**Hand-over note: visit to a specialist maker of arm prostheses**

The customer sells through prosthetic clinics, which fit and service what they sell. They want a myoelectric prosthetic hand, left, for a medium adult, complete with forearm socket and battery. Volume is 400 a year.

**Use**
- Wearers need a fist, a three-finger pinch and a key grip. They may use the other hand to prepare a grip.
- Open hand to fist in 1.2 s. A grip must hold without drawing power.
- One fingertip lifts 1.25 kg in short efforts. Key grip is 25 N.
- Opening from thumb tip to the nearest fingertip: at least 80 mm.
- Static loads: a 152 N bag hung on the four fingers, arm down; 32 N bending one finger pad back; 40 N on the thumb pad.
- A knock on the back of a finger must do no harm. After a bad fall, a clinic must be able to repair the finger.
- 8 hours on a charge, at 1 W average.

**Size and mass**
- At most 205 mm from wrist face to middle fingertip, and 95 mm across the palm without the thumb.
- At most 1,000 g with socket and battery.

**Must fit**
- The common quick-disconnect wrist. Hand half: 37 mm across, 18 mm long, 11 mm centre spigot, three M2.5 screws on a 20 mm circle. Socket half: 50 mm across, 23 mm deep. It has four contacts, rated 5 A.
- Two skin electrodes, 27 x 18 x 10 mm.
- A 7.4 V supply and an 8.4 V charger with a 3.5 x 1.3 mm plug. The charger must never be connected to the wearer.

**Environment**
Daily wear. A separate glove covers the hand. The socket sees sweat and rain.

**Shop**
They machine, assemble and test in house. Regular suppliers do sheet metal, stamping, castings, forgings, plastics, rubber, springs, gears, printing, heat treatment, plating and electronics.

## Design

## What the loads ask of a finger

Each finger has two joints, driven as one. The worst case is 32 N on the pad of the open middle finger. The pad lies 74.5 mm from the knuckle and 33.5 mm from the middle joint, which at first turns 1.36 times as fast as the knuckle. The effective lever is 74.5 + 1.36 x 33.5 = 120 mm. The drive pulls at 9.6 mm from the knuckle, so it must hold 32 x 120 / 9.6 = 400 N.

The bag puts 38 N on each finger if shared evenly. At the middle joint of a closed finger that is 38 x 41 / 11.7 = 133 N, so the pad load governs.

## Where five drives can go

| Choice | Taken | Alternative at the brief's limits | Why it loses |
|---|---|---|---|
| Finger drives | In the palm, one behind each finger | Inside the finger | With all 20 mm of spare length, the longest segment is 61 mm. A 33 mm motor leaves 28 mm; the screw with its bearing takes 34 mm. |
| Drive form | Folded, motor under the screw | In line | Bearing, motor and encoder end 102 mm behind the knuckle. In a 205 mm hand that leaves 14 mm behind the index drive, where the thumb's base reaches 19 mm. |
| Thumb swing | By hand, two positions 68° apart | A sixth drive | It adds a motor, its bridge and its wires for a movement that the other hand can make. |
| Overload | A link with a breaking neck | A slipping clutch at the motor | The screw locks itself, so an outside load never reaches the clutch. |

The fifth drive bends the thumb and lies inside it.

## The drive: force, speed and holding

A 12 mm coreless motor with an 8:1 head turns a spur pair, 25 teeth to 27, and an M3 screw of 0.5 mm lead. The screw draws a bronze plunger.

- **Force:** 6.3 mN m x 8 x 27 / 25 x 2π / 0.5 mm is 684 N without losses. At about 28% efficiency, 190 N remains.
- **Fingertip:** 190 x 9.6 / 120 = 15 N open, before joint friction; about 13 N after it, as an estimate. Equal gears would leave 12 N, short of the 12.3 N that 1.25 kg asks.
- **Gears:** A plain 27-tooth gear is 11.6 mm across and would rub in the gear cover. The hob is therefore set 0.2 mm deeper on it, and 0.2 mm further out on the 25-tooth gear. Both are then 11.2 mm across, and their shafts stay 10.4 mm apart.
- **Speed:** 18,000 rpm / 8 x 25 / 27 x 0.5 mm = 17.4 mm/s. The 19.6 mm stroke takes 1.13 s.
- **Holding:** the thread's lead angle is 3.4°, below the friction angle of greased steel on bronze, so no brake is needed.
- **Bearing:** a BA 4 thrust bearing, rated 720 N static, carries the 400 N.

The thumb's drive has the same gears and a 16:1 head, and gives about 340 N. The 40 N pad load puts about 350 N on it.

## Knocks and falls

Two short links join plunger and finger. They pull in line but buckle when pushed, and their pin can run along a curved slot. A knock therefore folds the finger without turning the screw.

The first link is the fuse. Its neck is 0.8 x 2.2 mm, or 1.77 mm²; at about 390 MPa it parts near 690 N, or 55 N at an open fingertip. That is close under the bearing's 720 N, and a neck 0.03 mm thicker closes the gap. The neck must therefore be thinned, for which the 400 N load leaves room, and each brass batch needs a pull test on finished links.

## Curling and straightening

A rod from knuckle to distal segment curls the finger. It carries most in the index finger: 32 x 33.5 / 3.35 = 320 N. Its deep elbow passes round the pivot and spring, so it is hardened steel. A tension spring on the rod straightens the finger.

## A thumb that stays where it is put

The steel bracket turns on a shaft held at both ends. A sprung wedge enters one of two notches. With 61 N behind 42° flanks it holds 61 / tan 42° x 11 mm = 0.75 N m before friction. The pad load asks 40 N x 8 mm = 0.32 N m.

## Pieces at 400 hands a year

| Pieces | Material | Process and what it asks |
|---|---|---|
| Chassis, thumb post | Aluminium 7075-T6 | Milled; bores reamed while metal still surrounds them |
| Wrist plate | Aluminium 6061-T6 | Turned, drilled from one side |
| Knuckles, drive housings | Aluminium A356 | Investment cast; stock left at fits |
| Proximal segments | Stainless 316 | Investment cast, pivots reamed |
| Coupling rods, thumb rod | Stainless 420 | Laser cut, reamed, hardened |
| Bracket, swing shaft, detent pin | Stainless 420 | Milled or turned; wear faces hardened |
| Distal halves, thumb shells and tips, gear covers | PA6-GF30 | Injection moulded with draft |
| Palm and back covers | PC-ABS | Injection moulded, 1.5 mm walls |
| Drive and fork links | Brass C360 | Milled, eyes reamed |
| Plungers, bushes | Phosphor bronze | Turned |
| Lead screws | Stainless 304 | Headed, thread rolled, journal turned |
| Pivot barrels | Stainless 303 | Turned, tapped both ends |
| Gears | Brass on stainless 303 | Hobbed on their broached bores, 25 and 27 teeth on equal blanks |
| Return springs; detent spring | Stainless 304; spring steel | Coiled |
| Pads, electrode boots, button | NBR | Pressed |
| Gaiter, jack seals | Chloroprene | Pressed |
| Socket, hatch, inner cup | PA12 | Printed; socket and cup to each wearer |

Motors, bearings, wrist, electrodes, battery, switch, jack, pins and screws are bought.

## Five amps through the wrist

Each motor is limited to 1.6 A. Five would draw 8 A, so only three squeeze at once: 4.8 A. The main board's own draw comes on top and may use up the rest of the wrist's 5 A. The self-locking screws hold the others.

Eight wires run to each drive, for motor and encoder. None enters a finger. The thumb's lead is clipped at post, bracket and shell, with slack between. In the socket, a two-pole switch moves the battery from hand and electrodes to the charge jack.

## Keeping sweat and rain out

The inner cup is closed, and rubber boots seal the electrodes in it. The hatch has a foam gasket, a switch hood and a plugged jack. On the hand only the thumb's root has a gaiter; the knuckles rely on the glove. The gaiter's soft folds may touch the thumb's bracket, rod and drive link and their pins as the thumb moves; first samples must show that they neither catch nor wear there.

## Assembly and repair

1. Build the drives, then the fingers on their knuckles.
2. Screw each drive and finger to the chassis and pin its link.
3. Add wrist plate, thumb base, coupling and thumb.
4. Fit and plug in the main board, then covers and gaiter.
5. Fill the socket and click the hand in.

The plunger pin is tight only in the drive link, and the link pin only in the fork link, so a small screw press draws both when a broken link is changed. Once a drive is out, two screws free its gear cover.

## Check against the brief

| Target | Verdict |
|---|---|
| Length 205 mm | Met: 185 mm |
| Palm 95 mm | Met: 84 mm over the ribs |
| Opening 80 mm | Met: about 90 mm, pad to pad, to the index finger |
| 1,000 g | To be tested; 871 g on the weight budget, before the socket's brim |
| Fist, pinch and key grip | Met: the fingers reach the palm at 86 to 88° of their 90°, the thumb the index finger at 24.5° of its 30°; the thumb swings by hand between pinch and key grip |
| Fist in 1.2 s | To be tested; 1.13 s running free at 7.4 V, but missed on a low battery, below 7.4 x 1.13 / 1.2 = 7.0 V; that needs a faster motor with no less force |
| Hold without power | Met: 3.4° lead angle, against a friction angle of about 6° at a coefficient of 0.1 |
| 8 h at 1 W | Met with a new battery: 7.4 V x 1.3 Ah = 9.6 Wh; missed once it has aged below 83% of that, so the clinics' service plan, still to be written, must have it measured at each service, and renewed if it would fall below that before the next |
| Wrist fit | Met: hand half 37 x 18 mm, 11 mm spigot, three M2.5 on 20 mm; socket half 50 x 23 mm; four contacts |
| 5 A through the wrist | To be tested; three motors take up to 4.8 A, and the main board's draw comes on top: with a linear 0.25 A regulator that is 5.05 A, a miss, so it must be a switching one |
| Electrodes, charger, isolation | Met: 27 x 18 x 10 mm electrodes, 3.5 x 1.3 mm jack, both poles switched |
| 1.25 kg at a fingertip | To be tested; 12.3 N needed, 12 x 27 / 25 = 13 N expected with 25 teeth on the motor's gear and 27 on the screw's |
| Key grip 25 N | To be tested; about 30 N expected |
| 32 N, 40 N and 152 N loads | To be tested; links (690 N) and bearings (720 N) have margin over 400 N |
| Knocks and falls | To be tested, along with a clinic's change of a broken link |
| Sweat and rain | To be tested; the hand depends on its glove |

The weak spots are the narrow gap between neck and bearing, the elbow of the coupling rod, estimated at 510 MPa under 32 N, and the return springs' small hooks, which need checking on first samples. The socket's brim, which grips the elbow, is not designed here: it is shaped to each wearer, and adds to the mass.

design.py (build123d, millimetres) builds the pieces and their assembly, and ends with product, the parts list, where each made piece names the folder of its shop programs. Its other words: bodies: what moves as one, the first standing still; joins: how the copies of a body hold; joints: a tree, each at 0 in the pose drawn; stops: copies that meet at the end of a range; loops: pins that close a linkage; couples: gears, screws, belts and cables; followers: pushed along until they touch; springs: their two ends; order: each copy with the way it comes from, and how far; show: about six seconds of the product at work; stands: false if it is held, hung or bolted down; mounted: what a wall, door or bench holds; slings: cloth or cord fast to two bodies; bends: pressed aside as the other moves; limbs: a latch, tab or flap that bends as part of its piece; carries: the load of its use; yearly: how many are made in a year; spec: the ratings, loads, sizes and flows of such a product; drives: what moves each axis; tools: tool points with their payload; harnesses: wires and cables with their ends, holds and runs, cut to length; tolerances: datums, sizes and fits that matter, by piece. Part 1 of 4:

FILE: design.py
"""Myoelectric prosthetic hand, left, medium, on the end of its forearm socket.

Hand frame: origin in the wrist face, x toward the little finger, y toward the fingertips, z out of the palm.
A digit's frame: origin on its pivot, x along the pivot, y along the digit, z to the side it closes toward.
"""
import math
from bisect import bisect
from collections import namedtuple
from functools import cache
from itertools import accumulate

from build123d import *


# A machined hole. kind: drill, flat (a counterbore), ream or tap; sink: its chamfer's diameter; fit: how deep it is reamed or tapped, if blind.
Bore = namedtuple("Bore", "at way d depth kind sink fit", defaults=("drill", 0, 0))
PITCH = {1.6: 0.35, 2: 0.4, 2.5: 0.45, 3: 0.5, 6: 1}
X, Y, Z = Vector(1, 0, 0), Vector(0, 1, 0), Vector(0, 0, 1)
SIDES, DRAFT, REAM_STOCK = (1, -1), 1, 0.2

# ---------------------------------------------------------------- axes
Finger = namedtuple("Finger", "at fan roll proximal distal")  # the roll brings the index and middle fingertips together as they close
FINGERS = {"index": Finger((-30.5, 95.5, -1), 1.5, 3, "Short", "Long"), "middle": Finger((-9.7, 99, -4), 0.5, -3, "Long", "Long"),
           "ring": Finger((11, 98, -4), -2.5, -3, "Medium", "Medium"), "little": Finger((30.5, 92.5, -1), -6.5, -3, "Short", "Short")}
PROXIMAL = {"Long": 41, "Medium": 37, "Short": 34}  # knuckle to middle joint
KNEE = {"Long": 21.5, "Medium": 17.5, "Short": 10.5}  # middle joint to the fingertip's fixed bend
FINGER_RANGE, SWING_RANGE, THUMB_RANGE = 90, 68, (-5, 30)  # an empty fist closes on the palm at 86 to 88 degrees, the lateral thumb on the index finger at 24.5
SWING_AT, LEAN = (-24, 17), 4  # x, z of the thumb's swing axis, and its lean when opposed
THUMB_PIVOT, THUMB_OPEN = (8, 11, 20.4), 39.5  # in the bracket; the open thumb's angle to the fingers
TIP_PIVOT, TIP_BEND = (77, 4.8), 33

# ---------------------------------------------------------------- covers and gaiter
SEAM_Z, WALL, COVER_START, COVER_LIP = -4, 1.5, 3.8, 0.6
# y, thumb side x, little-finger side x, back z, palm z, fullness of palm and back
PALM = [(-1, -23, 22.5, -23, 23, 2.4, 2.2), (5, -28.5, 26.5, -24, 23.6, 2.7, 2.2), (13, -34.5, 30.5, -24.5, 24, 3.2, 2.3), (24, -39, 34, -24.5, 24, 3.45, 2.4),
        (38, -41, 37, -24, 23, 3.5, 2.4), (54, -41.8, 39.5, -22.5, 20.5, 4.2, 2.5), (70, -42, 41, -19.5, 17.5, 5.4, 3), (88, -41.5, 41, -16, 15.5, 5.6, 3.7)]
COVER_EDGE = [(-46, 81), (-20, 82), (2, 82), (20, 80.5), (24, 78), (34.5, 77), (35.5, 81), (46, 80)]
BACK_EDGE = [(-46, 84.6), (-21, 85.4), (-19, 87), (19, 87), (21, 83), (46, 80.2)]
COVER_FLARE, FLARE_TOP, FLARE_DRAFT = (-40.7, 39.9, 79, 86), 1.5, 3.5  # inside both feet of the palm cover's front edge
RIB_FIRST, RIB_PITCH, RIBS, RIB_WIDE, RIB_HIGH = 43, 5.7, 7, 4.4, 0.7
RIB_APEX, RIB_RADIUS, RIB_MARGIN = -15, 200, 1.2  # the ribs are arcs that peak at this x
SHORT_RIB_ENDS = (11, 6)
# rings from the palm to the cuff: (y, z) behind and in front, middle x, half width, fullness in front and behind
GAITER = [(1.2, 6.4, 52.5, 6.4, -11.2, 23.9, 2.1, 3.3), (0.9, 16, 52.5, 15, -11.3, 24, 2.1, 3.3), (0.5, 25, 52, 23, -11, 23.2, 2.1, 3.1), (0.3, 30, 47.6, 27.4, -13.4, 19.6, 2.1, 2.8),
          (0, 35.5, 45.8, 30.8, -15.6, 17.2, 2.2, 2.8), (0.8, 41.5, 45, 34.2, -17, 15.9, 2.3, 2.9), (5.6, 49, 45.5, 37.4, -17.7, 15, 2.4, 2.8), (17, 57, 47.6, 40.2, -18.2, 14.3, 2.5, 2.6),
          (29.4, 65.2, 50.4, 42.2, -18.6, 13.7, 2.6, 2.6), (33.6, 68.6, 53.6, 44.4, -18.8, 13.7, 2.7, 2.7)]
# the fold between each ring and the next: its height all round, what it gains toward the little finger, and the share of it that lies inward
FOLDS = [(0, 0, 0), (0, 0, 0), (1, 5.2, 0.5), (0.8, 5.4, 0.4), (0.5, 4.6, 0.2), (0.4, 3.2, 0), (0.3, 2.2, 0), (0.2, 1.4, 0), (0, 0, 0)]
OPENING = [(-20.5, 1), (-1, 1), (-1, 7), (10.2, 17, 14), (10.2, 37.5, 14), (-1, 50.5, 14), (-21, 50.5, 14), (-33, 35.5, 14), (-33, 20, 6), (-20.5, 6)]  # under the gaiter
OPENING_SILL = [(0, 6.5), (10, 6.5), (13, 9.8), (17, 15), (20, 16.6), (31, 17.9), (37, 20)]  # y, z of its blunt edge on the thumb side
GAITER_HEM = [(10.4, 6), (15.6, 6, 3), (22, 12.4, 12), (33, 15.4), (33, 17), (21, 17), (17, 14.4), (13, 9.4), (10.4, 7.2)]
GAITER_WALL, CUFF, BEAD_WIDE, BEAD_HIGH = 0.9, 2, 3.4, 1.6  # chloroprene of 35 Shore A; the cuff is stretched onto the thumb
PALM_BOSSES, BACK_BOSSES = [(-19.5, 61), (18.2, 61), (22, 15.5)], [(-19.7, 70), (18.8, 70), (0, 8.9)]
PALM_BOSS_Z, PALM_BOSS_D, BACK_BOSS_D, POST_D, INSERT_D = 0.4, 5.4, 6.3, 4.4, 3
BUTTON_AT, BUTTON_D, BUTTON_SEAT, BUTTON_TOP, BUTTON_STEM = (-2, 27), 11, -21.6, -24.8, -17.2

# ---------------------------------------------------------------- fingers
PIN_D, TIGHT_D, FREE_D = 2, 1.98, 2.05  # 2 m6 pins: pressed in one piece, running in the other
KNURL_D, KNURL_LONG = 2.07, 2.6  # the rod pins' knurl, drawn plain at its mean diameter
BARREL_D, BARREL_PLAY, FINGER_BARREL, THUMB_BARREL, BARREL_TAP, BARREL_CORE = 4, 0.04, 14, 18, 5.5, 2.05
BUSH_D, BUSH_PRESS, BUSH_BOND, BUSH_LONG = 5, 0.03, 0.2, 3.6  # pressed into metal; in mouldings each pair is bonded in line on a 4 mm mandrel
EAR_R, CHEEK_X, WAIST_X, CHEEK, CHEEK_EDGE, WEB_Z, WEB_START = 4.3, 6.9, 6.3, 1.7, 0.6, -3, 10.5
LUG_X, GAP_X, HOOK_GAP_X, LUG_R, LUG_EDGE = 5, 1.3, 2.4, 9.2, 0.9
ROD_ROOT, ROD_END, ROD_THICK, EYE_R = (4.6, -4), (4.1, 4.5), 2, 2.1
ROD_CREST, ROD_BACK, ROD_RISE, BARREL_ROOM = 6.2, -6.5, 0.19, (10.9, -1.9, 2.5)  # its top; its back edge and that edge's slope; the hollow that takes the barrel in a fist
COIL_ROOM, HOOK_ROOM, TAB_THICK, TAB_R, TAB_ROOT = 2.95, 1.6, 1, 1.5, 1  # the rod's room for the spring, and the thin tab for its hook
SLOT, SLOT_WIDE = [(11.4, 8), (15, 7.4), (18.2, 6)], 2.2
BASE_Y, BASE_X, BASE_TOP, SEAM_NOTCH, SEAT_RELIEF = (-9.8, -4.8), 9.5, 6.2, (3.6, 0.8), (3.4, 2.8, 0.4)  # diameter and depth; half width, length and depth
TAIL_Y, TAIL_X, TAIL_Z, TAIL_SCREWS = -17.6, 7, (-8.5, -5.5), [(3.6, -14), (-3.6, -14)]
HOOD = [(-10.5, 9.6, -9.2), (-4, 9.2, -9.6), (3, 8.2, -9.2), (10.5, 6.6, -7.4)]  # the knuckle's dome: y, half width, back z
SPRING_D, SPRING_WIRE, SPRING_CONE, HOOK_D, SPRING_EYE_D = 5.3, 0.55, 0.9, 2.2, 1.2
SPRING_POST, SPRING_POST_D, SPRING_Z = 3.5, 1.6, -0.5  # the post in the channel, back from the middle joint
SPRING_EYE, SPRING_COILS = {"Long": 23, "Medium": 23, "Short": 20}, {"Long": 17, "Short": 15.5}  # the eye in the rod, likewise; middle and ring finger share the long spring
WEB_SLOT, COIL_TROUGH, TROUGH_FALL = 4.4, 0.35, 3  # the web's slot for the rod; the depth of its trough under the coil, and its slope toward the slot
LINK_LONG, LINK_THICK, FORK_WIDE, FORK_HEAD, PLUNGER_PIN_LONG = 8.4, 2.5, 4.8, 8.4, 5.5
LINK_WAIST, LINK_NECK, SCALLOP_D, KNEE_RANGE = 2, 0.8, 3, 110
# from the fixed bend: y, back z, palm z, half width, fullness
FINGERTIP = [(-3, -7.6, 5, 5.9, 2.6), (0, -7, 4.6, 5.6, 2.5), (3, -5.6, 6.8, 5.7, 2.6), (10, -1.8, 10.4, 5.7, 2.8), (17, 2.2, 13.4, 5.5, 2.8),
             (20, 4.1, 14.2, 5, 2.6), (22, 5.9, 13.8, 3.9, 2.4), (23.1, 7.8, 12.6, 2.3, 2.2), (23.5, 9.6, 11, 0.7, 2)]
DISTAL_ROOT, DISTAL_RISE = (4, -4.9, 8, 6.2, 2.9), 0.2
DISTAL_LUGS = [((0, 0, EAR_R), (8, 1, 3.8)), ((0, 0, EAR_R - 0.1), (*ROD_END, 2.8))]
DISTAL_HEEL = [(0, -8), (5, -8), (5, 0), (7.8, 3.4, 3), (7.8, 13), (0, 13)]
FACET = [(5, 6.9), (-2, 5.3)]  # the flat on the root's palm side: its start, and its end from the fixed bend
FINGER_PAD = [(1.8, 20), (1.8, 3.6, 3), (5, 1, 3), (27, 11.8), (27, 20)]
DISTAL_SCREWS, SCREW_SEAT = [(1, -4), (17.4, 4.9)], 1.5
HEEL_PEG, TIP_PEG, PEG_D, PEG_LONG, PEG_PRESS, PEG_FLOAT = (7.6, -1.8), (9, 0.3), 2, 1.8, 0.03, 0.3  # from the middle joint and from the fixed bend

# ---------------------------------------------------------------- drives, in their finger's frame
SCREW_Z, MODULE, TEETH, BACKLASH, GEAR_PLAY = 10.6, 0.4, {"Motor": 25, "Screw": 27}, 0.04, 0.015
MOTOR_Z = SCREW_Z - MODULE * sum(TEETH.values()) / 2
DRIVE_FRONT, MOTOR_FACE, DRIVE_BACK, BOSS_FRONT = -20, -58, -63, -57
PLUNGER_D, PLUNGER_PIN, PLUNGER_NOSE, PLUNGER_LONG, FORK_DEEP = 6, -6, 2.4, 33.4, 5.4
NUT_D, NUT_FLATS, NUT_LONG, NUT_THREAD, PLUNGER_BORE_D, PLUG_LONG, PLUG_PRESS = 8, 6.4, 4, 6.5, 3.2, 1.5, 0.07
LAND_X, LAND_R, LAND_LONG, COLLAR_SLOT, COLLAR_ROOM = 1.2, 2.6, 1.8, 5.8, 2.2  # the stop lands at both ends of the thumb's nut
TUBE_R, PLATE_R, REBATE_R, REBATE, RAIL_X, RAIL_Z, WAY_FRONT = 4.4, 6.8, 5.9, 1.2, 4.6, 2.8, -31
SPIGOT_D, SPIGOT_LONG, FLANGE_THICK, FLANGE_X, FLANGE_Z = 8, 1.2, 4.4, 5.8, 8
BEARING_D, BEARING_WIDE, BEARING_RING, BEARING_PLAY, JOURNAL_D = 10, 4, 1.2, 0.03, 4  # a BA 4 thrust ball bearing
SEAT_DEEP, SCREW_BUSH, END_PLAY, SHAFT_D, SHAFT_FLAT = 4.3, 1.8, 0.08, 3, 1.1
BUSH_FLANGE, BUSH_HUB_D, SNAP_D, SNAP_BORE, SNAP_THICK, SNAP_GAP, GROOVE_WIDE = 1.2, 8, 10.7, 8.9, 0.5, 3, 0.6  # a flat snap ring for a 10 mm bore
MOTOR_D, MOTOR_LONG, MOTOR_PILOT, MOTOR_SCREW_X, TAG_X, MOTOR_ROOM = 12, 33, 5, 4.3, 4.8, 0.5
GEAR_WIDE, GEAR_HUBS = 2, {"Motor": (4.6, 1.7), "Screw": (7, 0.2)}  # diameter and length
GEAR_SEAT = SCREW_BUSH + BEARING_WIDE
LEAD_SCREW = [(-28, 3), (-1.8, 2.7), (-1.1, 5.5), (-END_PLAY, JOURNAL_D - 0.03), (GEAR_SEAT, SHAFT_D), (7.4, 2.3), (8.2, 3), (10.6, 0)]  # from the bush's face: where each diameter starts
CAP_DEEP, DOME_DEEP, DOME_D, CAP_WALL, CAP_PLAY, CAP_WAIST, CAP_SCREW_X = 5.2, 7.8, 7, 0.9, 0.1, 1.3, 5.1
BOARD_THICK, MAGNET_GAP = 1, 2.7
ENCODER_BOARD = [(-6.3, -5.2, 1), (6.3, -5.2, 1), (6.3, 5), (5.4, 6), (5.4, 9.2, 1), (-5.4, 9.2, 1), (-5.4, 6), (-6.3, 5)]

# ---------------------------------------------------------------- thumb
# y, back z, palm z, half width, fullness
THUMB = [(3, -9, 18.3, 11, 3.4), (18, -8.7, 18.8, 11.3, 3.1), (38, -7.5, 20.3, 12, 2.7), (54.5, -7.1, 20.5, 11.6, 2.7), (61, -4.6, 18.6, 11.1, 2.8),
         (67, -1.7, 16, 10.5, 3), (82, -0.3, 11.8, 9.9, 3.4)]
THUMB_START, THUMB_END = 4.5, [(77, -6), (77, 8.5), (73, 12, 4), (68.5, 15.5), (68.5, 26), (90, 26), (90, -6)]
THUMB_WINDOW = [(0, -15), (29, -15), (29, -2.4, 2), (0, -2.4)]  # room for the rod and the lead, under the gaiter
FLAT_ANGLE, FLAT_AT, FLAT_END, FLAT_RUN_OUT = 35, 14, 26, 22  # the outer shell's flat under the gaiter: its lean, its distance from the thumb's axis, its y and slope toward the cuff
VENT_FIRST, VENT_PITCH, VENT_WIDE, VENT_X, VENT_EDGE = 41, 4.4, 2.8, 5.2, 0.4
VENTS = [(-4.6, 2.4), (-4.6, 2.6), (-4.4, 2.4), (-3.6, 2), (-2.2, 1.8)]  # z of each slot's ends
NOTCH_Y, NOTCH_X, TONGUE_X, THUMB_EAR_R, SHELL_SCREW = 66.5, 5.2, 6.8, 4.6, (62.5, 2.4)
THUMB_EARS = [(((*TIP_PIVOT, THUMB_EAR_R), (TIP_PIVOT[0] - 9, 6.4, 3.6)), TONGUE_X + 0.2, 9.6), (((0, 0, THUMB_EAR_R), (9, 3.8, 6)), 8.8, 11.1)]  # outline, inner and outer x
ROOT_BARREL = 21  # it reaches through the shells' bosses into their ears, which take the drive's pull
THUMB_PIVOTS = [((0, 0), ROOT_BARREL), (TIP_PIVOT, THUMB_BARREL)]
THUMB_TIP = [(4, -5.6, 9.4, 8.4, 2.8), (11, -5.4, 10.2, 9.9, 2.6), (18, -5, 8.8, 9.9, 2.6), (24, -4.6, 6.6, 8.5, 2.5), (28, -3.8, 4.5, 6.2, 2.4),
             (30.2, -2.4, 2.6, 3.4, 2.2), (31, -0.6, 0.6, 0.8, 2)]
THUMB_PAD, NAIL = [(11.5, 14), (11.5, 5.6, 2), (26.5, 1.3, 2), (28, -7), (34, -7), (34, 14)], [(11, -7), (13.5, -4.6), (32, -3.1), (32, -7)]
TIP_POCKET, TIP_SCREW, TIP_PIN = [(7.6, -1.8, 1.5), (14, 0, 2.6), (19, -0.3, 2)], (24, -0.9), (7.6, 4)
TIP_SLOT = [(-6, 3.1), (1.6, 3.1), (6, 1.3), (10.2, 1.5), (10.2, 13), (-6, 13)]
ROD_NOTCH = (2.6, 68)  # half width and start
THUMB_DRIVE, ANCHOR = (7.7, 1.3), (-7.5, 11)  # the housing's front y and lift; the pin it pulls on
THUMB_ROD_ROOT, THUMB_ROD_X, THUMB_ROD_THICK, JOG_START, JOG_ANGLE, JOG_R = (2.6, -5.3), 7.1, 1.5, 58.2, 36, 2.5
BRACKET_Y, HUB_TOP, HUB_R, ARM_X, HEAD_X, HEAD_GAP = (8.7, 14.8), 16.5, 4.6, (2.5, 11.5), 6.9, 3.2
SECTOR_R, TOOTH_R, TOOTH_AT = 11.5, 1.8, 12.3
DETENT_R, DETENT_Y, DETENT_D, DETENT_LONG, DETENT_TIP, DETENT_FLANK = 10.5, 11.8, 5, 6, 2.4, 42  # the pin's tip lies DETENT_R from the swing axis
DETENT_LIP, DETENT_PLAY, DETENT_SEAT = 1, 0.1, (5.12, 6)  # the radius of its nose and of the notches' lips; its square seat
DETENT_SPRING, DETENT_WIRE, DETENT_BLOCK = 10.5, 1, (8, 15.6)  # x and y at which the post's block for the spring ends
POST_X, POST_Z, POST_TOP, POST_LUG_R, POST_SCREWS, STOP_Z = (-12, 1), (8, 21), 19.2, 3.2, [(-7.5, 11.8), (4.4, 11.2)], 22.4
STOP_X, LUG_ROOT, SENSOR_ANGLE, MAGNET_R, MAGNET_LONG, MAGNET_SEAT = -12.75, 8.4, -61, 7.3, 2, 1
CLIP_BORE, CLIP_R, CLIP_STUD, POST_CLIP, ARM_CLIP_Z, SHELL_CLIP, CLIP_LUG = 2.4, 1.8, 1.6, (17.5, 14), 13.9, (14.6, -4.6), (8.8, 10.5)
SENSOR_BOARD = [(-23, 2.5, 1), (-3.5, 2.5, 1), (-3.5, 16, 1), (-23, 16, 1)]

# ---------------------------------------------------------------- chassis, wrist and socket
WRIST_D, WRIST_RIM, STEP_D, WRIST_THICK, WRIST_BORE = 50, 2, 43, 5.5, 11
FLOOR = [(-20.5, WRIST_THICK), (18, WRIST_THICK), (25.5, 14, 4), (25.5, 78), (-26.5, 81), (-26.5, 14, 6)]
FLOOR_Z, BOARD_Z, CUTTER_R, WIRE_SLOT_END = (-12.6, -8), -14, 2.1, -45
LANE_Z, BAY_Z = -10.8, (-8.6, 5.8)  # the floor of the inner lanes; a bay's underside and seat in its finger's frame
RIB_TOP, MOTOR_LANE, GEAR_LANE, GEAR_LANE_FRONT = PALM_BOSS_Z, 6.7, 7.2, -55  # the ribs are what is left between the drives' lanes
BULKHEAD_FRONT, BULKHEAD_TOP, FEET = -14.5, 12.8, [((10.5, 18), 11), ((-20.5, -10.5), 3)]
VALLEYS, VALLEY_Y, VALLEY_DEEP = (-19.6, 0.4, 19.6), (68, 90), 3  # the V grooves that part the bulkhead's top into bridges over the plungers
# for each finger, the span in x of its bay, of its knuckle's seat, of its drive's seat and of the slot for its wires, and the y at which its lane ends
BAYS = [((-8.2, 13.5), (-14, 10.2), (-14, 14), (-14, 6.4), -72), ((-13.5, 13), (-16, 16), (-10.6, 10.1), (-6.4, 6.4), -88),
        ((-13, 13), (-10.2, 16), (-16, 10.1), (-6.4, 6.4), -86.5), ((-13, 8.2), (-10.2, 14), (-16, 14), (-6.4, 14), -72)]
FOOT_TOP, FOOT_SCREWS, FOOT_DOWELS = 10.5, [(-14, -9.2), (14, -9.2), (14, 7), (-14, -1)], [(14, -1), (-18, -5.1)]
WIRE_NOTCH, FOOT_SILL, PIN_WINDOW = (3.3, 10.5), -5.5, (1.8, 12.2, 20.8, 26.8)  # two notches in the foot take the leads to the back; the window clears a socket's pins
MAIN_BOARD = [(-22, 15, 1), (18.5, 15, 1), (18.5, 19, 1), (23, 21, 1), (23, 55, 0.5), (-27, 55, 0.5), (-27, 20, 1)]
BOARD_SCREWS, SOCKET_ROWS = [(-23.5, 25), (19.5, 25.5), (-0.4, 44.8)], (51.6, 18.2)
FINGER_SOCKETS, REAR_SOCKETS = (-20.9, -9, 5, 16.9), (-7.5, -17, 7)  # x; at the rear: thumb, sensor and wrist
DRIVE_LEAD = [*[("M1", "red", 0.4)] * 2, ("+3V3", "orange", 0.01), ("A", "yellow", 0.001), ("B", "green", 0.001), ("GND", "black", 0.01), *[("M2", "blue", 0.4)] * 2]  # net, colour, amps
WRIST_LEAD = [*[("VIN", "AWG24 silicone red", 2.5)] * 2, *[("GND", "AWG24 silicone black", 2.5)] * 2, ("OPEN", "AWG28 white", 0.001), ("CLOSE", "AWG28 grey", 0.001)]
WIRE_PITCH, ENCODER_PITCH, ENCODER_PADS, ENCODER_HOLE, SENSOR_PADS = 1.5, 1.25, 7.6, 2, (-14.6, 5)
COUPLING_D, COUPLING_LONG, COUPLING_SEAT, COUPLING_CIRCLE, MATE_LONG = 37, 18, 5, 10, 23  # the common prosthetic quick-disconnect wrist
RING, COUPLING_RIM = [(26.4, -3), (27.4, -8.7)], (23.5, -2.7)
SOCKET = [(27.5, -8.7), (29.1, -20), (32, -45), (35, -68), (37.5, -88), (41.2, -125), (43.6, -165)]  # radius, y; the brim that grips the elbow is cut to the wearer and left off
SOCKET_WALL, BATTERY, BATTERY_AT, FOAM = 2.2, (42, 30, 20), (0, -55, 5.2), 2
CRADLE = [size / 2 + 0.7 * FOAM for size in BATTERY]
# the inner cup, here for an average stump: y, half width, half height, fullness
LINER = [(SOCKET[-1][1], 41, 41, 2), (-153, 34.6, 38.6, 2.1), (-141, 30.9, 36.6, 2.5), (-110, 28.5, 32.5, 2.6), (-92, 26, 28, 2.3), (-79, 21, 21.5, 2), (BATTERY_AT[1] - CRADLE[1], 13, 13, 2)]
LINER_WALL, LINER_SCREW_Y, LINER_SCREW_R, LINER_SCREW_ANGLES = 1.6, -146, 42.3, (60, 120, 240, 300)
ELECTRODE, ELECTRODE_AT, ELECTRODE_LEAN, ELECTRODE_PROUD, BOOT_RIM, BOOT_HIGH = (10, 27, 18), (27, -125, 0), 4, 0.5, 3.2, 4
HATCH, HATCH_SCREWS, HATCH_WELL, WELL_Z = (-21, 21, -81, -25.5), [(-29, -29), (-77.5, -35.1)], (-15, 15, -63.5, -47.5), -23.4  # on the back; its screws' y and z
LEDGE, GASKET, SEAL_FLOOR, HOOD_WALL, HOOD_HIGH, COLLAR_D, COLLAR_BORE, COLLAR_Z, CAP_TETHER = 2, 1, 1, 0.9, 4, 8, 5.7, (-1.4, 2.4), 7.4  # the hatch's seals, of the gaiter's soft rubber
POWER_BOARD, POWER_Z, POWER_THICK, POWER_SCREWS = (-17, 17, -70, -37), -13, 1.6, [(s * 14, -66.5) for s in SIDES]
SWITCH_AT, JACK_AT, SWITCH_PINS, JACK_PINS = (-6.5, -55.5), (9, -55.5), [(4.7 * k, 2.4 * s) for s in SIDES for k in (-1, 0, 1)], [(0, 0), (3, 0)]


# ---------------------------------------------------------------- lofted bodies
def section(x, y0, y1, z0, z1, n, mid, slope, side):
    """The outline across X at x: y0 to y1 wide at height mid, z0 to z1 high. n: 2 an ellipse, 3 full, 6 nearly square; (above, below) if they differ. Both halves lean in from mid by slope, the draft."""
    y, half, edges = (y0 + y1) / 2, (y1 - y0) / 2, []
    for high, power in zip((z1 - mid, z0 - mid), n if isinstance(n, tuple) else (n, n)):
        if abs(high) < 1e-6:
            edges.append(Edge.make_line((x, y1, mid), (x, y0, mid)))
            continue
        lean = min(slope * abs(high), 0.6 * half)
        turns = [k * math.pi / 400 for k in range(401)]
        rise = [abs(math.sin(t)) ** (2 / power) if 0 < k < 400 else 0 for k, t in enumerate(turns)]
        fine = [(x, y + (half - lean * r) * math.copysign(abs(math.cos(t)) ** (2 / power), math.cos(t)), mid + high * r) for t, r in zip(turns, rise)]
        run = [0, *accumulate(map(math.dist, fine, fine[1:]))]
        spots = [(bisect(run, s := run[-1] * k / 12) - 1, s) for k in range(1, 12)]
        points = [fine[0], *(Vector(fine[i]) + (Vector(fine[i + 1]) - fine[i]) * ((s - run[i]) / (run[i + 1] - run[i])) for i, s in spots), fine[-1]]
        ways = [Vector(0, -lean, way * high).normalized() * (run[-1] / 12) for way in (1, -1)]
        edges.append(Edge.make_spline(points, ways, parameters=list(range(13)), scale=False))
    return Wire([edges[side < 0], Edge.make_line((x, y0, mid), (x, y1, mid))] if side else edges)


def even(rows):
    """Rows at even steps, on curves that pass through the given ones and never overshoot them: a loft through uneven sections bulges."""
    flat = [(*r[:5], *(r[5] if isinstance(r[5], tuple) else (r[5], r[5])), r[6]) for r in rows]
    steps = [math.hypot(b[0] - a[0], max(abs(v - u) for u, v in zip(a[1:5], b[1:5]))) for a, b in zip(flat, flat[1:])]
    rates = [[(v - u) / h for u, v in zip(a, b)] for a, b, h in zip(flat, flat[1:], steps)]
    slopes = [rates[0], *([2 * p * q / (p + q) if p * q > 0 else 0 for p, q in zip(a, b)] for a, b in zip(rates, rates[1:])), rates[-1]]
    out, count = [], 24
    for i in range(count):
        s, k = i * sum(steps) / (count - 1), 0
        while k < len(steps) - 1 and s > steps[k]:
            s, k = s - steps[k], k + 1
        t, h = s / steps[k], steps[k]
        r = [(1 + 2 * t) * (1 - t) ** 2 * a + t * (1 - t) ** 2 * h * p + t * t * (3 - 2 * t) * b + t * t * (t - 1) * h * q for a, b, p, q in zip(flat[k], flat[k + 1], slopes[k], slopes[k + 1])]
        out.append((*r[:5], (r[5], r[6]), r[7]))
    return out


def body(rows, wall, side, at):
    """A smooth solid along X through rows (x, y0, y1, z0, z1, n, mid). With wall: the room inside, which runs past both ends.
    side: 1 or -1 gives only what lies above or below mid; a room then reaches 1 past it, so that a half shell is the one less the other."""
    if wall:
        slope = lambda k, i: (rows[min(k + 1, len(rows) - 1)][i] - rows[max(k - 1, 0)][i]) / (rows[min(k + 1, len(rows) - 1)][0] - rows[max(k - 1, 0)][0])
        past = {0: -0.3, len(rows) - 1: 0.3}
        rows = [(r[0] + past.get(k, 0), *(r[i] + wall * math.hypot(1, slope(k, i)) * (1 if i % 2 else -1) for i in range(1, 5)), *r[5:]) for k, r in enumerate(rows)]
    rows = [(*r[:6], r[6] - side * bool(wall)) for r in even(rows)]
    near = [(rows[max(k - 1, 0)], rows[min(k + 1, len(rows) - 1)]) for k in range(len(rows))]
    steep = [min(math.hypot(1, max(abs(b[1] - a[1]), abs(b[2] - a[2])) / (b[0] - a[0])), 4) for a, b in near]
    return Solid.make_loft([at * section(*r, math.tan(math.radians(1.5)) * s, side) for r, s in zip(rows, steep)])


# ---------------------------------------------------------------- sketches and features
CUT, KEEP = Mode.SUBTRACT, Mode.INTERSECT


def outline(*corners):
    """A polygon through (u, v), or (u, v, radius) where the corner is rounded."""
    area = sum(a[0] * b[1] - a[1] * b[0] for a, b in zip(corners, corners[1:] + corners[:1]))
    with BuildSketch() as sketch:
        Polygon(*[c[:2] for c in corners][::1 if area > 0 else -1], align=None)
        for u, v, radius in (c for c in corners if len(c) > 2):
            fillet(sketch.vertices().sort_by_distance((u, v, 0))[0], radius)
    return sketch.sketch


def panel(u0, u1, v0, v1, *radius):
    return outline((u0, v0, *radius), (u1, v0, *radius), (u1, v1, *radius), (u0, v1, *radius))


def chain(*eyes, blend=0.0):
    """Circles (u, v, radius), each joined to the next by their tangents; blend rounds the hollow corners."""
    with BuildSketch() as sketch:
        for u, v, radius in eyes:
            with Locations((u, v)):
                Circle(radius)
        for a, b in zip(eyes, eyes[1:]):
            way, spread = math.atan2(b[1] - a[1], b[0] - a[0]), math.acos((a[2] - b[2]) / math.dist(a[:2], b[:2]))
            Polygon(*[(u + r * math.cos(way + s * spread), v + r * math.sin(way + s * spread)) for (u, v, r), s in ((a, -1), (b, -1), (b, 1), (a, 1))], align=None)
        if blend:
            ways = lambda v: [e.tangent_at(t) for e in sketch.edges() for t in (0, 1) if (e.position_at(t) - Vector(v)).length < 1e-5]
            fillet([v for v in sketch.vertices() if abs(Vector.dot(*ways(v))) < 0.99], blend)
    return sketch.sketch


def prism(sketch, axis, start, end, mode=Mode.ADD, draft=0.0, at=Pos()):
    """Extrudes a sketch in (y, z), (x, z) or (x, y) along "x", "y" or "z". With draft it narrows toward end, or widens if that is negative."""
    plane, way = {"x": (Plane.YZ, X), "y": (Plane.XZ, Y), "z": (Plane.XY, Z)}[axis]
    near, far = (at * Pos(way * level) * plane.location for level in (start, end))
    if not draft:
        return extrude(near * sketch, abs(end - start), dir=far.position - near.position, mode=mode)
    rim = sketch.face().outer_wire()
    return loft([near * Face(rim), far * Face(rim.offset_2d(-abs(end - start) * math.tan(math.radians(draft)), Kind.INTERSECTION))], ruled=True, mode=mode)


def brick(xs, ys, zs, mode=Mode.ADD, at=Pos()):
    with Locations(at * Pos(*(sum(span) / 2 for span in (xs, ys, zs)))):
        return Box(*(abs(b - a) for a, b in (xs, ys, zs)), mode=mode)


def along(at, way):
    """The place whose z points along way."""
    return Plane(at, x_dir=Y if abs(way.X) > 0.9 else Y.cross(way) if abs(way.Z) > 0.9 else way.cross(Z) * math.copysign(1, way.Y), z_dir=way).location


def peg(at, way, d, length, mode=Mode.ADD, draft=0.0):
    end, foot = d - 2 * length * math.tan(math.radians(draft)), (Align.CENTER, Align.CENTER, Align.MIN)
    with Locations(along(at, way)):
        return Cone(d / 2, end / 2, length, align=foot, mode=mode) if draft else Cylinder(d / 2, length, align=foot, mode=mode)


def turned(profile, at=Pos(), mode=Mode.ADD):
    """Revolves (radius, z) corners about the z of a place."""
    return revolve(at * Plane.XZ.location * outline(*profile), Axis.Z.located(at), mode=mode)


def pilot(bore):
    """The drill that goes before a tap or reamer."""
    return round((bore.d - (PITCH[bore.d] if bore.kind == "tap" else REAM_STOCK * (bore.kind == "ream"))) * 20) / 20


def drill(bores):
    tools = []
    for bore in bores:
        r, core = bore.d / 2, pilot(bore) / 2
        mouth = [(bore.sink / 2, 0), (r, bore.sink / 2 - r)] if bore.sink else [(r, 0)]
        floor = [(r, bore.fit), (core, bore.fit), (core, bore.depth), (0, bore.depth + 0.6 * core)] if bore.fit else [(r, bore.depth), (0, bore.depth)]
        tools.append(turned(list(dict.fromkeys([(0, 0), *mouth, *floor])), along(bore.at, bore.way), Mode.PRIVATE))
    if tools:
        add(tools, mode=CUT)


def moved(place, bores):
    return [b._replace(at=tuple((place * Pos(b.at)).position), way=(place * Pos(b.way)).position - place.position) for b in bores]


def polar(radius, degrees):
    return radius * math.cos(math.radians(degrees)), radius * math.sin(math.radians(degrees))


def sleeve(bore, d, length, edge):
    """The profile of a tube with its outer edges chamfered."""
    return [(bore / 2, 0), (d / 2 - edge, 0), (d / 2, edge), (d / 2, length - edge), (d / 2 - edge, length), (bore / 2, length)]


def slug(bore, d, length):
    """The same, with only a lead-in at its start."""
    return [*sleeve(bore, d, length, 0.2)[:3], (d / 2, length), (bore / 2, length)]


# ---------------------------------------------------------------- frames
def thumb_plunger_pin(angle):
    """Its y and z in the thumb, closed by angle."""
    anchor, z = Vector(ANCHOR).rotate(Axis.Z, -angle), SCREW_Z + THUMB_DRIVE[1]
    return anchor.X + math.sqrt(LINK_LONG ** 2 - (z - anchor.Y) ** 2), z


STAND = Pos(0, 0, -SOCKET[-1][1]) * Rot(90, 0, 0)
LANES = {name: Pos(*f.at) * Rot(0, 0, f.fan) for name, f in FINGERS.items()}
KNUCKLE = {name: LANES[name] * Rot(0, f.roll, 0) for name, f in FINGERS.items()}
BRACKET = Pos(SWING_AT[0], 0, SWING_AT[1]) * Rot(0, -LEAN, 0)
THUMB_IN_BRACKET = Pos(*THUMB_PIVOT) * Rot(THUMB_OPEN, 0, 0) * Rot(0, 180, 0)
THUMB_AT = BRACKET * THUMB_IN_BRACKET
TIP_AT = THUMB_AT * Pos(0, *TIP_PIVOT) * Rot(TIP_BEND, 0, 0)
DRIVES = [*KNUCKLE.values(), THUMB_AT * Pos(0, THUMB_DRIVE[0] + DRIVE_FRONT, THUMB_DRIVE[1]) * Rot(0, 0, 180)]
ANCHOR_AT, THUMB_ROD_AT = ((THUMB_IN_BRACKET * Pos(0, *p)).position for p in (ANCHOR, THUMB_ROD_ROOT))
THUMB_ROD = Vector(TIP_PIVOT) + Vector(TIP_PIN).rotate(Axis.Z, TIP_BEND) - Vector(THUMB_ROD_ROOT)
DRIVE_LINK = Vector(SLOT[0]) - Vector(PLUNGER_PIN, SCREW_Z)
ALONG_HAND = Plane((0, 0, 0), x_dir=(0, 1, 0), z_dir=(0, 0, 1))


# ---------------------------------------------------------------- outer bodies
@cache
def palm_body(side, wall=0.0, proud=0.0):
    rows = [(y, -x1 - proud, -x0 + proud, z0 - proud, z1 + proud, (palm, back), SEAM_Z) for y, x0, x1, z0, z1, palm, back in PALM]
    return body(rows, wall, side, ALONG_HAND)


def knee(size):
    return KNEE[size], KNEE[size] * DISTAL_RISE


def digit_rows(rows, y=0, z=0):
    return [(y + at, z + z0, z + z1, -half, half, n, 0) for at, z0, z1, half, n in rows]


@cache
def distal_body(size, side, wall=0.0):
    return body(digit_rows([DISTAL_ROOT]) + digit_rows(FINGERTIP, *knee(size)), wall, side, Plane.YZ)


def thumb_flat(wall=0.0):
    """In key grip this flat passes 3 mm over the edge of the palm cover, which leaves room for the gaiter's bead."""
    run, rise = polar(15, FLAT_RUN_OUT)
    x = FLAT_AT - wall
    prism(outline((x, 0), (x, FLAT_END, 6), (x + rise, FLAT_END + run), (x + rise, 0)), "z", -10, 25, CUT, at=Rot(0, -FLAT_ANGLE, 0))


@cache
def thumb_body(side, wall=0.0):
    with BuildPart() as solid:
        add(body(digit_rows(THUMB), wall, side, Plane.YZ))
        if side > 0:
            thumb_flat(wall)
    return solid.part


@cache
def thumb_tip_body(side, wall=0.0):
    return body(digit_rows(THUMB_TIP), wall, side, Plane.YZ)


@cache
def gaiter_point(t, turn):
    """On the gaiter without its folds: t counts the rings, and turn starts toward the little finger."""
    rows = [[2 * a - b for a, b in zip(GAITER[0], GAITER[1])], *GAITER, [2 * a - b for a, b in zip(GAITER[-1], GAITER[-2])]]
    k = min(int(t), len(FOLDS) - 1)
    t -= k
    y0, z0, y1, z1, x, half, front, rear = (b + t * (c - a + t * (2 * a - 5 * b + 4 * c - d + t * (3 * b - a - 3 * c + d))) / 2 for a, b, c, d in zip(*rows[k:k + 4]))
    u, v = polar(1, turn)
    n = front if v > 0 else rear
    reach = (abs(u) ** n + abs(v) ** n) ** (-1 / n)
    return Vector(x + half * u * reach, y0, z0) + Vector(0, y1 - y0, z1 - z0) * ((1 + v * reach) / 2)


def lifted(surface, t, turn, by):
    here = surface(t, turn)
    return here + (surface(t, turn + 0.1) - here).cross(surface(t + 0.001, turn) - here).normalized() * by


def fold_point(t, turn):
    """In the middle of the wall. The folds open as the thumb swings."""
    k = min(int(t), len(FOLDS) - 1)
    phase, side = math.tau * (t - k), max(0, (math.cos(math.radians(turn)) + 0.5) / 1.5)
    high = lambda fold: fold[0] + fold[1] * side * side * (3 - 2 * side)
    valley = min(high(fold) * fold[2] for fold in (FOLDS[k], FOLDS[min(max(k + (1 if phase > math.pi else -1), 0), len(FOLDS) - 1)]))
    crest = high(FOLDS[k]) * (1 - FOLDS[k][2])
    return lifted(gaiter_point, t + 0.012 * FOLDS[k][1] * min(2 * side, 1) * math.sin(2 * phase), turn, (crest + valley) * (1 - math.cos(phase)) / 2 - valley - GAITER_WALL / 2)


@cache
def gaiter_body(inside=False):
    """The gaiter's outside, or the room inside it, which runs past both ends."""
    last, turns, rings = len(FOLDS), range(-90, 270, 15), []
    for t in (i / 8 for i in range(8 * last + 1)):
        wall = inside * (GAITER_WALL + (CUFF - GAITER_WALL) * min(max(2 * (t - last + 1), 0), 1))
        if t in (0, last):
            rim = [gaiter_point(t + inside * (0.05 if t else -0.05), turn) for turn in turns]
            points = [p + ((rim[0] + rim[len(rim) // 2]) / 2 - p).normalized() * wall for p in rim]
        else:
            points = [lifted(fold_point, t, turn, GAITER_WALL / 2 - wall) for turn in turns]
        points += points[:2]
        ways = lambda k: [(points[i + 1] - points[(i - 1) % 24]) / 2 for i in (k, k + 6)] if t else None
        rings.append(Wire([Edge.make_spline(points[k:k + 7], ways(k), parameters=list(range(7)), scale=False) for k in range(0, 24, 6)]))
    return Solid.make_loft(rings)


@cache
def channel_body(size, wall=0.0):
    """The proximal segment's outside: square at the ears, waisted and round-backed between them. With wall: its channel."""
    length, rings = PROXIMAL[size], []
    for i in range(28):
        y = -6 - wall + (length + 12 + 2 * wall) * i / 27
        waist = (1 - math.cos(math.pi * min(max(min(y - LUG_R, length - 8 - y) / 7, 0), 1))) / 2
        half, back = CHEEK_X + (WAIST_X - CHEEK_X) * waist - wall, WEB_Z if wall else -EAR_R - 0.2
        with BuildSketch(Plane.XZ.offset(-y)) as ring:
            with Locations((0, back)):
                RectangleRounded(2 * half, 24, 0.5 + 1.6 * waist if wall else 0.9 + 2.8 * waist, align=(Align.CENTER, Align.MIN))
        rings.append(ring.sketch.face().outer_wire())
    return Solid.make_loft(rings)


# ---------------------------------------------------------------- finger pieces
KNUCKLE_BORES = [Bore((LUG_X, 0, 0), -X, BUSH_D, 2 * LUG_X, "ream"), Bore((LUG_X, *ROD_ROOT), -X, TIGHT_D, 2 * LUG_X, "ream"),
                 *(Bore((x, y, TAIL_Z[0]), Z, 2.7, TAIL_Z[1] - TAIL_Z[0], sink=5.6) for x, y in TAIL_SCREWS)]


def knuckle_pockets():
    """The rooms of the proximal segment's ears and of the coupling rod. The ledge under the ears stops extension."""
    with BuildPart() as rooms:
        for s in SIDES:
            prism(outline((BASE_Y[1], 14), (BASE_Y[1], -EAR_R - 0.2, 1), (2.6, -EAR_R - 0.2), (2.6, -14), (14, -14), (14, 14)), "x", s * LUG_X, s * 12)
        prism(outline((BASE_Y[1] - 1, 14), (BASE_Y[1] - 1, 3), (BASE_Y[1], 2), (BASE_Y[1], -EAR_R, 1), (1.6, -EAR_R), (1.6, -14), (14, -14), (14, 14)), "x", -GAP_X, GAP_X)
    return rooms.part


def knuckle_side():
    return outline((BASE_Y[0], -11), (3, -11), (*polar(LUG_R + 0.2, -25), 6), (*polar(LUG_R + 0.9, 25), 5), (BASE_Y[1], EAR_R), (BASE_Y[1], BASE_TOP), (BASE_Y[0], BASE_TOP))


def lug_edges(side):
    """What the rounding takes off a lug."""
    with BuildPart() as edges:
        brick((side * GAP_X, side * LUG_X), (BASE_Y[1], 14), (-EAR_R - 0.2, 14))
        brick((side * GAP_X, side * LUG_X), (3, 14), (-9.5, 0))
        with BuildPart(mode=CUT) as lug:
            prism(knuckle_side(), "x", side * GAP_X, side * LUG_X)
            brick((-12, 12), (BASE_Y[0], BASE_Y[1]), (-12, 12), CUT)
            fillet([e for e in lug.edges() if e.bounding_box().size.X < 0.01 and e.center().Y > BASE_Y[1] + 1 and e.center().Z > -10], LUG_EDGE)
    return edges.part


def make_knuckle(drilled=True):
    with BuildPart() as knuckle:
        add(body([(y, -half, half, back, 16, (8, 3.2), 0) for y, half, back in HOOD], 0, 0, ALONG_HAND))
        prism(knuckle_side(), "x", -12, 12, KEEP)
        prism(panel(-BASE_X - 0.2, BASE_X + 0.2, BASE_Y[0], 20, CUTTER_R + 0.1), "z", -12, 12, KEEP)
        add([knuckle_pockets(), *map(lug_edges, SIDES)], mode=CUT)
        peg((0, BASE_Y[0], BASE_TOP), -Z, *SEAM_NOTCH, CUT)
        prism(outline((-TAIL_X, TAIL_Y, 2.2), (TAIL_X, TAIL_Y, 2.2), (TAIL_X, BASE_Y[0] + 1), (-TAIL_X, BASE_Y[0] + 1)), "z", *TAIL_Z)
        drill(KNUCKLE_BORES * drilled)
    return knuckle.part


def proximal_room(size):
    """The channel, open at the back round both pivots, slotted for the rod and troughed under the coil. A tongue of the web carries the spring's post."""
    length, inner = PROXIMAL[size], CHEEK_X - CHEEK + 0.05
    with BuildPart() as room:
        add(channel_body(size, CHEEK))
        prism(panel(-inner, inner, -9, WEB_START, 1), "z", -8, 20)
        prism(panel(-inner, inner, length - 4.4, length + 9, 1), "z", -8, 20)
        prism(chain((0, 5, WEB_SLOT / 2), (0, length - 13, WEB_SLOT / 2)), "z", -8, 0)
        prism(chain((0, length - 6, 1.5), (0, length - SPRING_POST, 1.2)), "z", -8, WEB_Z, CUT)
        peg((0, length - 4.6, WEB_Z - COIL_TROUGH + COIL_ROOM), -Y.rotate(Axis.X, TROUGH_FALL), 2 * COIL_ROOM, length - WEB_START - 4)
        peg((0, length - SPRING_POST, WEB_Z), Z, SPRING_POST_D, SPRING_Z + 1.6 - WEB_Z, CUT)
    return room.part


def proximal_bores(size):
    return [Bore((FINGER_BARREL / 2, y, 0), -X, BARREL_D, FINGER_BARREL, "ream") for y in (0, PROXIMAL[size])]


def make_proximal(size, drilled=True):
    length = PROXIMAL[size]
    with BuildPart() as segment:
        add(channel_body(size))
        prism(outline((-EAR_R, -EAR_R, 4.2), (length + EAR_R, -EAR_R, 4.2), (length + EAR_R, EAR_R + 0.4, 4), (length - 7, 3.5, 8), (20.5, 9.4, 14), (8, 11.6, 3),
                      (7.6, EAR_R, 2), (-EAR_R, EAR_R, 4.2)), "x", -10, 10, KEEP)
        fillet([e for e in segment.edges() if e.center().Z > 3 and abs(e.center().X) > LUG_X], CHEEK_EDGE)
        for y in (0, length):
            peg((-FINGER_BARREL / 2, y, 0), X, 6, FINGER_BARREL)
        add(proximal_room(size), mode=CUT)
        with BuildSketch(Plane.YZ):
            SlotArc(Edge.make_three_point_arc(*SLOT), SLOT_WIDE)
        extrude(amount=10, both=True, mode=CUT)
        drill(proximal_bores(size) * drilled)
    return segment.part


def rod_outline(size):
    """A deep elbow leads the pull round the knuckle's barrel and the spring. It sees 510 MPa under 32 N on the pad, and is still elastic when the drive link parts."""
    length, heel = PROXIMAL[size], ROD_ROOT[0] - EYE_R
    eye, nose, roof = length - SPRING_EYE[size], length + ROD_END[0] + EYE_R, SPRING_Z + COIL_ROOM
    return outline((heel, ROD_BACK, EYE_R - 0.1), (eye - TAB_ROOT, ROD_BACK + ROD_RISE * (eye - TAB_ROOT - heel), 3), (eye + TAB_R, SPRING_Z - 0.8, TAB_R), (eye + TAB_R, roof, 2),
                   (length - 9, roof + 0.2, 8), (length - 5, 3, 4), (nose - 4.1, 3, 1), (nose - 2.8, ROD_END[1] - EYE_R, 1.5), (nose, ROD_END[1] - EYE_R, EYE_R - 0.1),
                   (nose, ROD_END[1] + EYE_R + 0.1, EYE_R - 0.1), (length - 9, 5.8, 8), (eye - 2, ROD_CREST, 3), (BARREL_ROOM[0], 1.6, 1.5), BARREL_ROOM, (heel, BARREL_ROOM[1], EYE_R - 0.1))


def rod_throat(size):
    """Where both faces are cut back, so that the spring's hook closes round a thin tab beside the elbow."""
    start = PROXIMAL[size] - SPRING_EYE[size] - TAB_ROOT
    return panel(start, start + 7, -7, SPRING_Z + HOOK_ROOM, HOOK_ROOM)


def rod_bores(size):
    eyes = (ROD_ROOT, (PROXIMAL[size] + ROD_END[0], ROD_END[1]))
    return [*(Bore((*p, ROD_THICK), -Z, FREE_D, ROD_THICK, "ream") for p in eyes), Bore((PROXIMAL[size] - SPRING_EYE[size], SPRING_Z, ROD_THICK), -Z, SPRING_EYE_D, ROD_THICK)]


def make_rod(size):
    with BuildPart() as rod:
        prism(rod_outline(size), "z", 0, ROD_THICK)
        for s in SIDES:
            prism(rod_throat(size), "z", (ROD_THICK + s * TAB_THICK) / 2, (1 + s) * ROD_THICK / 2, CUT)
        drill(rod_bores(size))
    return rod.part


def screw_holes(side, spots, d, deep):
    """Cored holes for thread-forming screws across a parting at x = 0: a sunk seat in one half, a pilot in the other."""
    for y, z in spots:
        peg((-side, y, z), X * side, d + 0.2 if side > 0 else 0.8 * d, deep + 1, CUT)
        if side > 0:
            peg((SCREW_SEAT, y, z), X, 2 * d + 0.1, 12, CUT, -DRAFT)


def distal_pocket(size, side):
    y, z = knee(size)
    with BuildPart() as pocket:
        prism(chain((11.2, 3, 2.1), (y, z - 0.2, 1.9)), "x", -side * 0.5, side * 3.8, draft=DRAFT)
    return pocket.part


def distal_pegs(size):
    y, z = knee(size)
    return [HEEL_PEG, (y + TIP_PEG[0], z + TIP_PEG[1])]


def peg_slot(size):
    (y0, z0), (y1, z1) = distal_pegs(size)
    with BuildSketch() as slot:
        with Locations((y1, z1)):
            SlotCenterToCenter(2 * PEG_FLOAT, PEG_D - PEG_PRESS, rotation=math.degrees(math.atan2(z1 - z0, y1 - y0)))
    return slot.sketch


def distal_bores(side):
    return [Bore((side * LUG_X, *ROD_END), X * -side, TIGHT_D, LUG_X - GAP_X, "ream")]


def make_distal(size, side, drilled=True):
    """Two tapered pegs on the right half sit tight in a hole and a slot of the left and locate it; the screws only clamp."""
    y, z = knee(size)
    with BuildPart() as half:
        add(distal_body(size, side))
        for corners in (DISTAL_HEEL, [FACET[0], (y + FACET[1][0], z + FACET[1][1]), (y, z + 9), (FACET[0][0], z + 9)]):
            prism(outline(*corners), "x", -side * 0.5, side * 8, CUT, -DRAFT)
        for eyes in DISTAL_LUGS:
            prism(chain(*eyes), "x", side * HOOK_GAP_X, side * LUG_X, draft=DRAFT)
        peg((side * HOOK_GAP_X, *ROD_END), X * -side, 2 * EYE_R, HOOK_GAP_X - GAP_X, draft=10)
        prism(outline(*FINGER_PAD), "x", -side * 0.5, side * 8, CUT, -DRAFT, Pos(0, y, z))
        add(distal_pocket(size, side), mode=CUT)
        peg((0, 0, 0), X * side, BUSH_D + BUSH_BOND, 8, CUT)
        drill(distal_bores(side) * drilled)
        screw_holes(side, [(y + u, z + v) for u, v in DISTAL_SCREWS], 1.4, 7)
        if side > 0:
            for spot in distal_pegs(size):
                peg((0, *spot), -X, PEG_D, PEG_LONG, draft=3)
        else:
            peg((0, *HEEL_PEG), -X, PEG_D - PEG_PRESS, PEG_LONG + 0.3, CUT, 3)
            prism(peg_slot(size), "x", 0, -PEG_LONG - 0.3, CUT, 3)
    return half.part

def make_finger_pad():
    with BuildPart() as pad:
        add(body(digit_rows(FINGERTIP), 0, 0, Plane.YZ))
        prism(outline(*FINGER_PAD), "x", -8, 8, KEEP)
    return pad.part


LINK_BORES = [Bore((x, 0, LINK_THICK), -Z, d, LINK_THICK, "ream") for x, d in ((0, TIGHT_D), (LINK_LONG, FREE_D))]


def make_drive_link(finished=True):
    """The piece that a fall breaks. Its neck of 1.8 mm2 parts at about 700 N, which is 56 N at an open fingertip or 79 N at the thumb's pad, and under the thrust bearing's static rating."""
    with BuildPart() as link:
        prism(chain((0, 0, EYE_R), (LINK_LONG / 2, 0, LINK_WAIST / 2), (LINK_LONG, 0, EYE_R), blend=2), "z", 0, LINK_THICK)
        for s in SIDES * finished:
            peg((LINK_LONG / 2, -3, (LINK_THICK + s * (LINK_NECK + SCALLOP_D)) / 2), Y, SCALLOP_D, 6, CUT)
        drill(LINK_BORES * finished)
    return link.part


FORK_BORES = [Bore((x, 0, wide / 2), -Z, TIGHT_D, wide, "ream") for x, wide in ((0, FORK_WIDE), (DRIVE_LINK.length - LINK_LONG, FORK_HEAD))]


def make_fork_link(drilled=True):
    with BuildPart() as link:
        prism(chain(*((b.at[0], 0, EYE_R - 0.1) for b in FORK_BORES)), "z", -FORK_WIDE / 2, FORK_WIDE / 2)
        peg((FORK_BORES[1].at[0], 0, -FORK_HEAD / 2), Z, 2 * EYE_R - 0.2, FORK_HEAD)  # it backs the slot pin close to both cheeks
        brick((-3, EYE_R + 0.4), (-3, 3), (-GAP_X, GAP_X), CUT)
        drill(FORK_BORES * drilled)
    return link.part


def barrel_profile(length):
    """Tapped M2.5 from both ends."""
    return [*sleeve(2.5, BARREL_D - BARREL_PLAY, length, 0.3), (1.25, length - BARREL_TAP), (BARREL_CORE / 2, length - BARREL_TAP), (BARREL_CORE / 2, BARREL_TAP), (1.25, BARREL_TAP)]


BUSH_PROFILE = sleeve(BARREL_D, BUSH_D + BUSH_PRESS, BUSH_LONG, 0.25)


def make_turned(profile):
    with BuildPart() as piece:
        turned(profile)
    return piece.part


def make_barrel(length):
    return make_turned(barrel_profile(length))


def make_bush():
    return make_turned(BUSH_PROFILE)


HOOK_Y = SPRING_POST - (SPRING_POST_D + SPRING_WIRE) / 2
HOOK_SAG = TAB_THICK ** 2 / 4 / (HOOK_D - SPRING_WIRE)
SPRING_LONG = {size: round(eye - (SPRING_EYE_D - SPRING_WIRE) / 2 + HOOK_SAG - HOOK_Y, 2) for size, eye in SPRING_EYE.items()}  # between the middles of its hooks' wire


def make_return_spring(size):
    length, hook, r = SPRING_LONG[size], HOOK_D + SPRING_WIRE / 2, SPRING_D / 2
    skin = [(r - SPRING_CONE, hook), (r, hook + SPRING_CONE), (r, length - hook - SPRING_CONE), (r - SPRING_CONE, length - hook)]
    with BuildPart() as spring:
        turned([*skin, *((u - SPRING_WIRE, v) for u, v in skin[::-1])])
        for end, way in ((0, 1), (length, -1)):
            peg((0, SPRING_WIRE / 2 + SPRING_CONE - r, end + way * (hook - 0.1)), Y, SPRING_WIRE - 0.05, r - SPRING_CONE)
            with Locations(Pos(0, 0, end + way * HOOK_D / 2) * Rot(90, 0, 0)):
                Torus(HOOK_D / 2, SPRING_WIRE / 2)
        peg((0, 0, -0.02), Z, 2 * SPRING_D, length + 0.04, KEEP)
    return spring.part


def make_detent_spring():
    with BuildPart() as spring:
        peg((0, 0, 0), Z, DETENT_D, DETENT_SPRING)
        peg((0, 0, 0), Z, DETENT_D - 2 * DETENT_WIRE, DETENT_SPRING, CUT)
    return spring.part


# ---------------------------------------------------------------- drive pieces
HOUSING_REAR = [Bore((0, DRIVE_BACK, SCREW_Z), Y, PLUNGER_D, DRIVE_FRONT + SPIGOT_LONG - DRIVE_BACK, "ream"),
                Bore((0, DRIVE_BACK, SCREW_Z), Y, NUT_D + 0.3, BOSS_FRONT - DRIVE_BACK + 1.6, "flat"), Bore((0, DRIVE_BACK, SCREW_Z), Y, BEARING_D + BEARING_PLAY, SEAT_DEEP, "seat", BEARING_D + 0.5),
                Bore((0, DRIVE_BACK, MOTOR_Z), Y, MOTOR_PILOT, MOTOR_FACE - DRIVE_BACK, "ream"),
                *(Bore((s * MOTOR_SCREW_X, DRIVE_BACK, MOTOR_Z), Y, 1.8, MOTOR_FACE - DRIVE_BACK) for s in SIDES)]
CAP_RIM, CAP_SCREWS = DRIVE_BACK + REBATE, [(s * CAP_SCREW_X, (MOTOR_Z + SCREW_Z) / 2) for s in SIDES]
HOUSING_RIM = [Bore((x, CAP_RIM, z), Y, 1.6, MOTOR_FACE - CAP_RIM, "tap") for x, z in CAP_SCREWS]
HOUSING_FRONT = [Bore((s * FLANGE_X, DRIVE_FRONT, FLANGE_Z), -Y, 1.6, FLANGE_THICK, "tap") for s in SIDES]
BUSH_FACE = DRIVE_BACK + SEAT_DEEP
GROOVE_REAR = BUSH_FACE - BUSH_FLANGE - (SNAP_THICK + GROOVE_WIDE) / 2


def gear_case(radius):
    return chain((0, MOTOR_Z, radius), (0, SCREW_Z, radius))


def gear_room(play=0.0):
    """Round both gears, and waisted between the cover's screws."""
    with BuildSketch() as room:
        with Locations((0, MOTOR_Z), (0, SCREW_Z)):
            Circle(REBATE_R - play)
        fillet(room.vertices().filter_by_position(Axis.Y, MOTOR_Z + 1, SCREW_Z - 1), CAP_WAIST + play)
    return room.sketch


def make_drive_housing(stock=0.0, drilled=True):
    """With stock: the casting."""
    with BuildPart() as housing:
        prism(gear_case(PLATE_R), "y", DRIVE_BACK - stock if stock else CAP_RIM, MOTOR_FACE)
        prism(gear_room(CAP_PLAY), "y", DRIVE_BACK, MOTOR_FACE)
        brick((-REBATE_R, REBATE_R), (MOTOR_FACE, BOSS_FRONT + 3), (SCREW_Z - RAIL_Z, SCREW_Z + RAIL_Z))
        peg((0, WAY_FRONT, SCREW_Z), Y, 2 * TUBE_R, DRIVE_FRONT - WAY_FRONT)
        brick((-RAIL_X, RAIL_X), (MOTOR_FACE, DRIVE_FRONT), (SCREW_Z - RAIL_Z, SCREW_Z + RAIL_Z))
        prism(chain((-FLANGE_X, FLANGE_Z, 2.1), (0, SCREW_Z, TUBE_R), (FLANGE_X, FLANGE_Z, 2.1)), "y", DRIVE_FRONT - FLANGE_THICK, DRIVE_FRONT + stock)
        peg((0, MOTOR_FACE, MOTOR_Z), Y, MOTOR_D + 2 * MOTOR_ROOM, DRIVE_FRONT + stock - MOTOR_FACE, CUT)  # the motor clears the cast tube and flange
        peg((0, DRIVE_FRONT, SCREW_Z), Y, SPIGOT_D - 0.04 + 2 * stock, SPIGOT_LONG + stock)
        if not stock:
            prism(panel(-NUT_FLATS / 2 - 0.05, NUT_FLATS / 2 + 0.05, BOSS_FRONT, WAY_FRONT, 1.6), "z", MOTOR_Z, SCREW_Z + PLATE_R, CUT)
            if drilled:
                drill(HOUSING_REAR + HOUSING_RIM + HOUSING_FRONT)
                peg((0, GROOVE_REAR, SCREW_Z), Y, SNAP_D, GROOVE_WIDE, CUT)
    return housing.part


THUMB_NOSE = [PLUNGER_NOSE + THUMB_DRIVE[0] + DRIVE_FRONT - thumb_plunger_pin(angle)[0] for angle in THUMB_RANGE]  # the plunger's front end in its drive, open and shut
THUMB_PLUNGER_LONG, THUMB_THREAD = round(THUMB_NOSE[1] - BUSH_FACE, 2), COLLAR_ROOM + NUT_THREAD
THUMB_NUT_LONG = round(THUMB_PLUNGER_LONG - THUMB_NOSE[0] + WAY_FRONT, 2)
PLUG_PROFILE = slug(0, PLUNGER_BORE_D + PLUG_PRESS, PLUG_LONG)
